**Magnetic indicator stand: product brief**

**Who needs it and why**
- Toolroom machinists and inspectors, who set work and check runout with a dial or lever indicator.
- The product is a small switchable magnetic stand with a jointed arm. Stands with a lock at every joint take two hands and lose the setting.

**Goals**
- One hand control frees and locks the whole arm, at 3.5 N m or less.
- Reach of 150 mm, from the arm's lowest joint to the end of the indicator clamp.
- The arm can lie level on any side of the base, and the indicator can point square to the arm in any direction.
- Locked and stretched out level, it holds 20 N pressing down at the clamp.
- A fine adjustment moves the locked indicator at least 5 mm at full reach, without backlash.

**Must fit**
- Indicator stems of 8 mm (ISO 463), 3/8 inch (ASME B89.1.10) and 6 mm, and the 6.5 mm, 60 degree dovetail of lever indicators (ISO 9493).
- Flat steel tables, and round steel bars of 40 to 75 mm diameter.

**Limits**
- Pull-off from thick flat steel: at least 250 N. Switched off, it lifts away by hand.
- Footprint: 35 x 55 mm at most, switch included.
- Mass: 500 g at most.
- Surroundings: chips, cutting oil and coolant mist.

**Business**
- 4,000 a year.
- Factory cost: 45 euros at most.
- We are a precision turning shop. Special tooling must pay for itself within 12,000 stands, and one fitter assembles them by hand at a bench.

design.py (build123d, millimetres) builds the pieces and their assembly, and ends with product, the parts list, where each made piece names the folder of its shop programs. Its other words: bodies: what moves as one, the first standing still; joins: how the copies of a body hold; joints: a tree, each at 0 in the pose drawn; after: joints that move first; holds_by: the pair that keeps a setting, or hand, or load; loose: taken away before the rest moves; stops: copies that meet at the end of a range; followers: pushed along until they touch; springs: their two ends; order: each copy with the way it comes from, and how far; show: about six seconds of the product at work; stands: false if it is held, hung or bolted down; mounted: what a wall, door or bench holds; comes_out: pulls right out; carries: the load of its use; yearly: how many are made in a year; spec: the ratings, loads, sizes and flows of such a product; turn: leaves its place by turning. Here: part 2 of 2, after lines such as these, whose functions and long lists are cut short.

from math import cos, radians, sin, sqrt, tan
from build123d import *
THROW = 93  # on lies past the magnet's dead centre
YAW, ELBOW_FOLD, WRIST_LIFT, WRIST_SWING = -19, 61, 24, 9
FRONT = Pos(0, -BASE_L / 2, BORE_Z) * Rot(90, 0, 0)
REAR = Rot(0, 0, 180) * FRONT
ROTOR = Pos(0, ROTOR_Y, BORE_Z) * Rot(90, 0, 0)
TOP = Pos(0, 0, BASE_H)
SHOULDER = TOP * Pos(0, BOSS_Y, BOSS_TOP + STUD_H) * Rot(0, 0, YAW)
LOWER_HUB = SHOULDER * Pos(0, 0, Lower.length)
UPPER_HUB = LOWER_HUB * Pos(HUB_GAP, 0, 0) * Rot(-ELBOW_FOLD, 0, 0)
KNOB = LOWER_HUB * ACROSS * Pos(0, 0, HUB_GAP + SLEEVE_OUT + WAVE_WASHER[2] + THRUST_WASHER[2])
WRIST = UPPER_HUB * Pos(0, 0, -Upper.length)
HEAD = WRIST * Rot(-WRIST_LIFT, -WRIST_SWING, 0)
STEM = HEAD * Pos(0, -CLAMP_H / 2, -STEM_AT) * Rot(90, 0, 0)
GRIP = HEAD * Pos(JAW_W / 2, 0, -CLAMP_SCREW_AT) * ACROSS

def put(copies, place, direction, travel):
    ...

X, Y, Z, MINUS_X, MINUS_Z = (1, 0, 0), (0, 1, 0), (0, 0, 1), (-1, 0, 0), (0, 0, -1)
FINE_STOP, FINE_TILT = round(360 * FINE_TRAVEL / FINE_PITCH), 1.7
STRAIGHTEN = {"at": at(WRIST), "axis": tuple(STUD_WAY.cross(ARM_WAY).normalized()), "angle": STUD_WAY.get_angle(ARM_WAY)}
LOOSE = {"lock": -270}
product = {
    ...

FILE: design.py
    "order": [
        {"put": ["Pole-1", "Pole-2"]},
        put("Bottom spacer-1, Top spacer-1", REAR, Z, 40),
        put("Front cover-1", FRONT, Z, 12),
        put("Cover screw-1, Cover screw-2", FRONT, Z, 12),
        put("Face plate-1", FRONT, Z, 12),
        put("Switch lever-1", FRONT, Z, 14),
        put("Lever keeper-1", REAR, Z, 40),
        put("Keeper screw-1", REAR, Z, 40),
        {"group": "rotor", "steps": [{"put": ["Magnet-1"]}, put("Rotor shoe-1", ROTOR, Y, 10), put("Rotor shoe-2", ROTOR, (0, -1, 0), 10)]},
        put("@rotor", REAR, Z, 40),
        put("Rear cover-1", REAR, Z, 10),
        put("Cover screw-3, Cover screw-4", REAR, Z, 12),
        {"group": "adjuster", "steps": [
            {"put": ["Foot-1"]},
            put("Foot screw-1", TOP, Z, 16),
            put("Rocker spring-1", TOP, Z, 12),
            put("Rocker-1", TOP, Z, 14),
            put("Pivot washer-1", TOP, Y, 10),
            put("Pivot pin-1", TOP, MINUS_X, 30),
            put("Fine washer-1", TOP, Z, 5),
            put("Fine screw-1", TOP, Z, 20),
            put("Stop clip-1", TOP, MINUS_X, 15)]},
        put("@adjuster", TOP, Z, 10),  # drawn down by the foot's screw, with a key through the rocker
        {"group": "lower joint", "steps": [{"put": ["Lower socket-1"]}, put("Lower stud-1", SHOULDER, Z, 45), put("Lower cup-1", SHOULDER, Z, 15)]},
        {"group": "upper joint", "steps": [{"put": ["Upper socket-1"]}, {**put("Upper stud-1", WRIST, Z, 35), "turn": STRAIGHTEN}, put("Upper cup-1", WRIST, Z, 15)]},
        {"group": "arm", "steps": [
            {"put": ["Lower arm-1"]},
            put("Draw bolt-1", KNOB, MINUS_Z, 50),
            put("Elbow ring-1", KNOB, Z, 36),
            put("Upper arm-1", KNOB, Z, 36),
            put("Ramp sleeve-1", KNOB, Z, 32),
            put("Lower rod-1", LOWER_HUB, MINUS_Z, 54),
            put("@lower joint", LOWER_HUB, MINUS_Z, 12),
            put("Upper rod-1", UPPER_HUB, MINUS_Z, 40),
            put("@upper joint", UPPER_HUB, MINUS_Z, 12),
            put("Wave washer-1", KNOB, Z, 15),
            put("Thrust washer-1", KNOB, Z, 15),
            {"group": "knob", "steps": [{"put": ["Knob insert-1"]}, put("Star knob-1", KNOB, Z, 25)]},  # moulded on, not put on
            put("@knob", KNOB, Z, 15)]},
        put("@arm", TOP, Z, 12),
        put("Wrist collar-1", HEAD, MINUS_Z, 12),
        put("Bright ring-1", HEAD, MINUS_Z, 10),
        put("Clamp-1", HEAD, MINUS_Z, 10),
        put("Outer bush-1", STEM, Z, 12),
        put("Inner bush-1", STEM, Z, 12),
        put("Clamp screw-1", GRIP, Z, 14),
    ],
    "show": [
        {"move": {"switch": THROW}, "seconds": 0.7},
        {"move": LOOSE, "seconds": 0.6},
        {"move": {"elbow": 85, "wrist.tilt": -WRIST_LIFT}, "seconds": 1},
        {"move": {"shoulder.lean": 35, "shoulder.turn": 25, "elbow": 50, "wrist.lean": -45}, "seconds": 1.3},
        {"move": {"lock": 0}, "seconds": 0.6},
        {"move": {"fine": FINE_STOP}, "seconds": 0.8},
        {"move": {"fine": -FINE_STOP}, "seconds": 1},
    ],
    "stands": False,
    "mounted": ["Pole-1", "Pole-2"],
    "carries": [{"on": ["Clamp-1"], "newtons": 20}],
    "spec": {"grams": 450, "loads": [{"joint": "lock", "newton_metres": 3}, {"joint": "switch", "newton_metres": 0.7},
                                     {"joint": "fine", "newton_metres": 0.5}, {"joint": "grip", "newton_metres": 0.35}]},
}
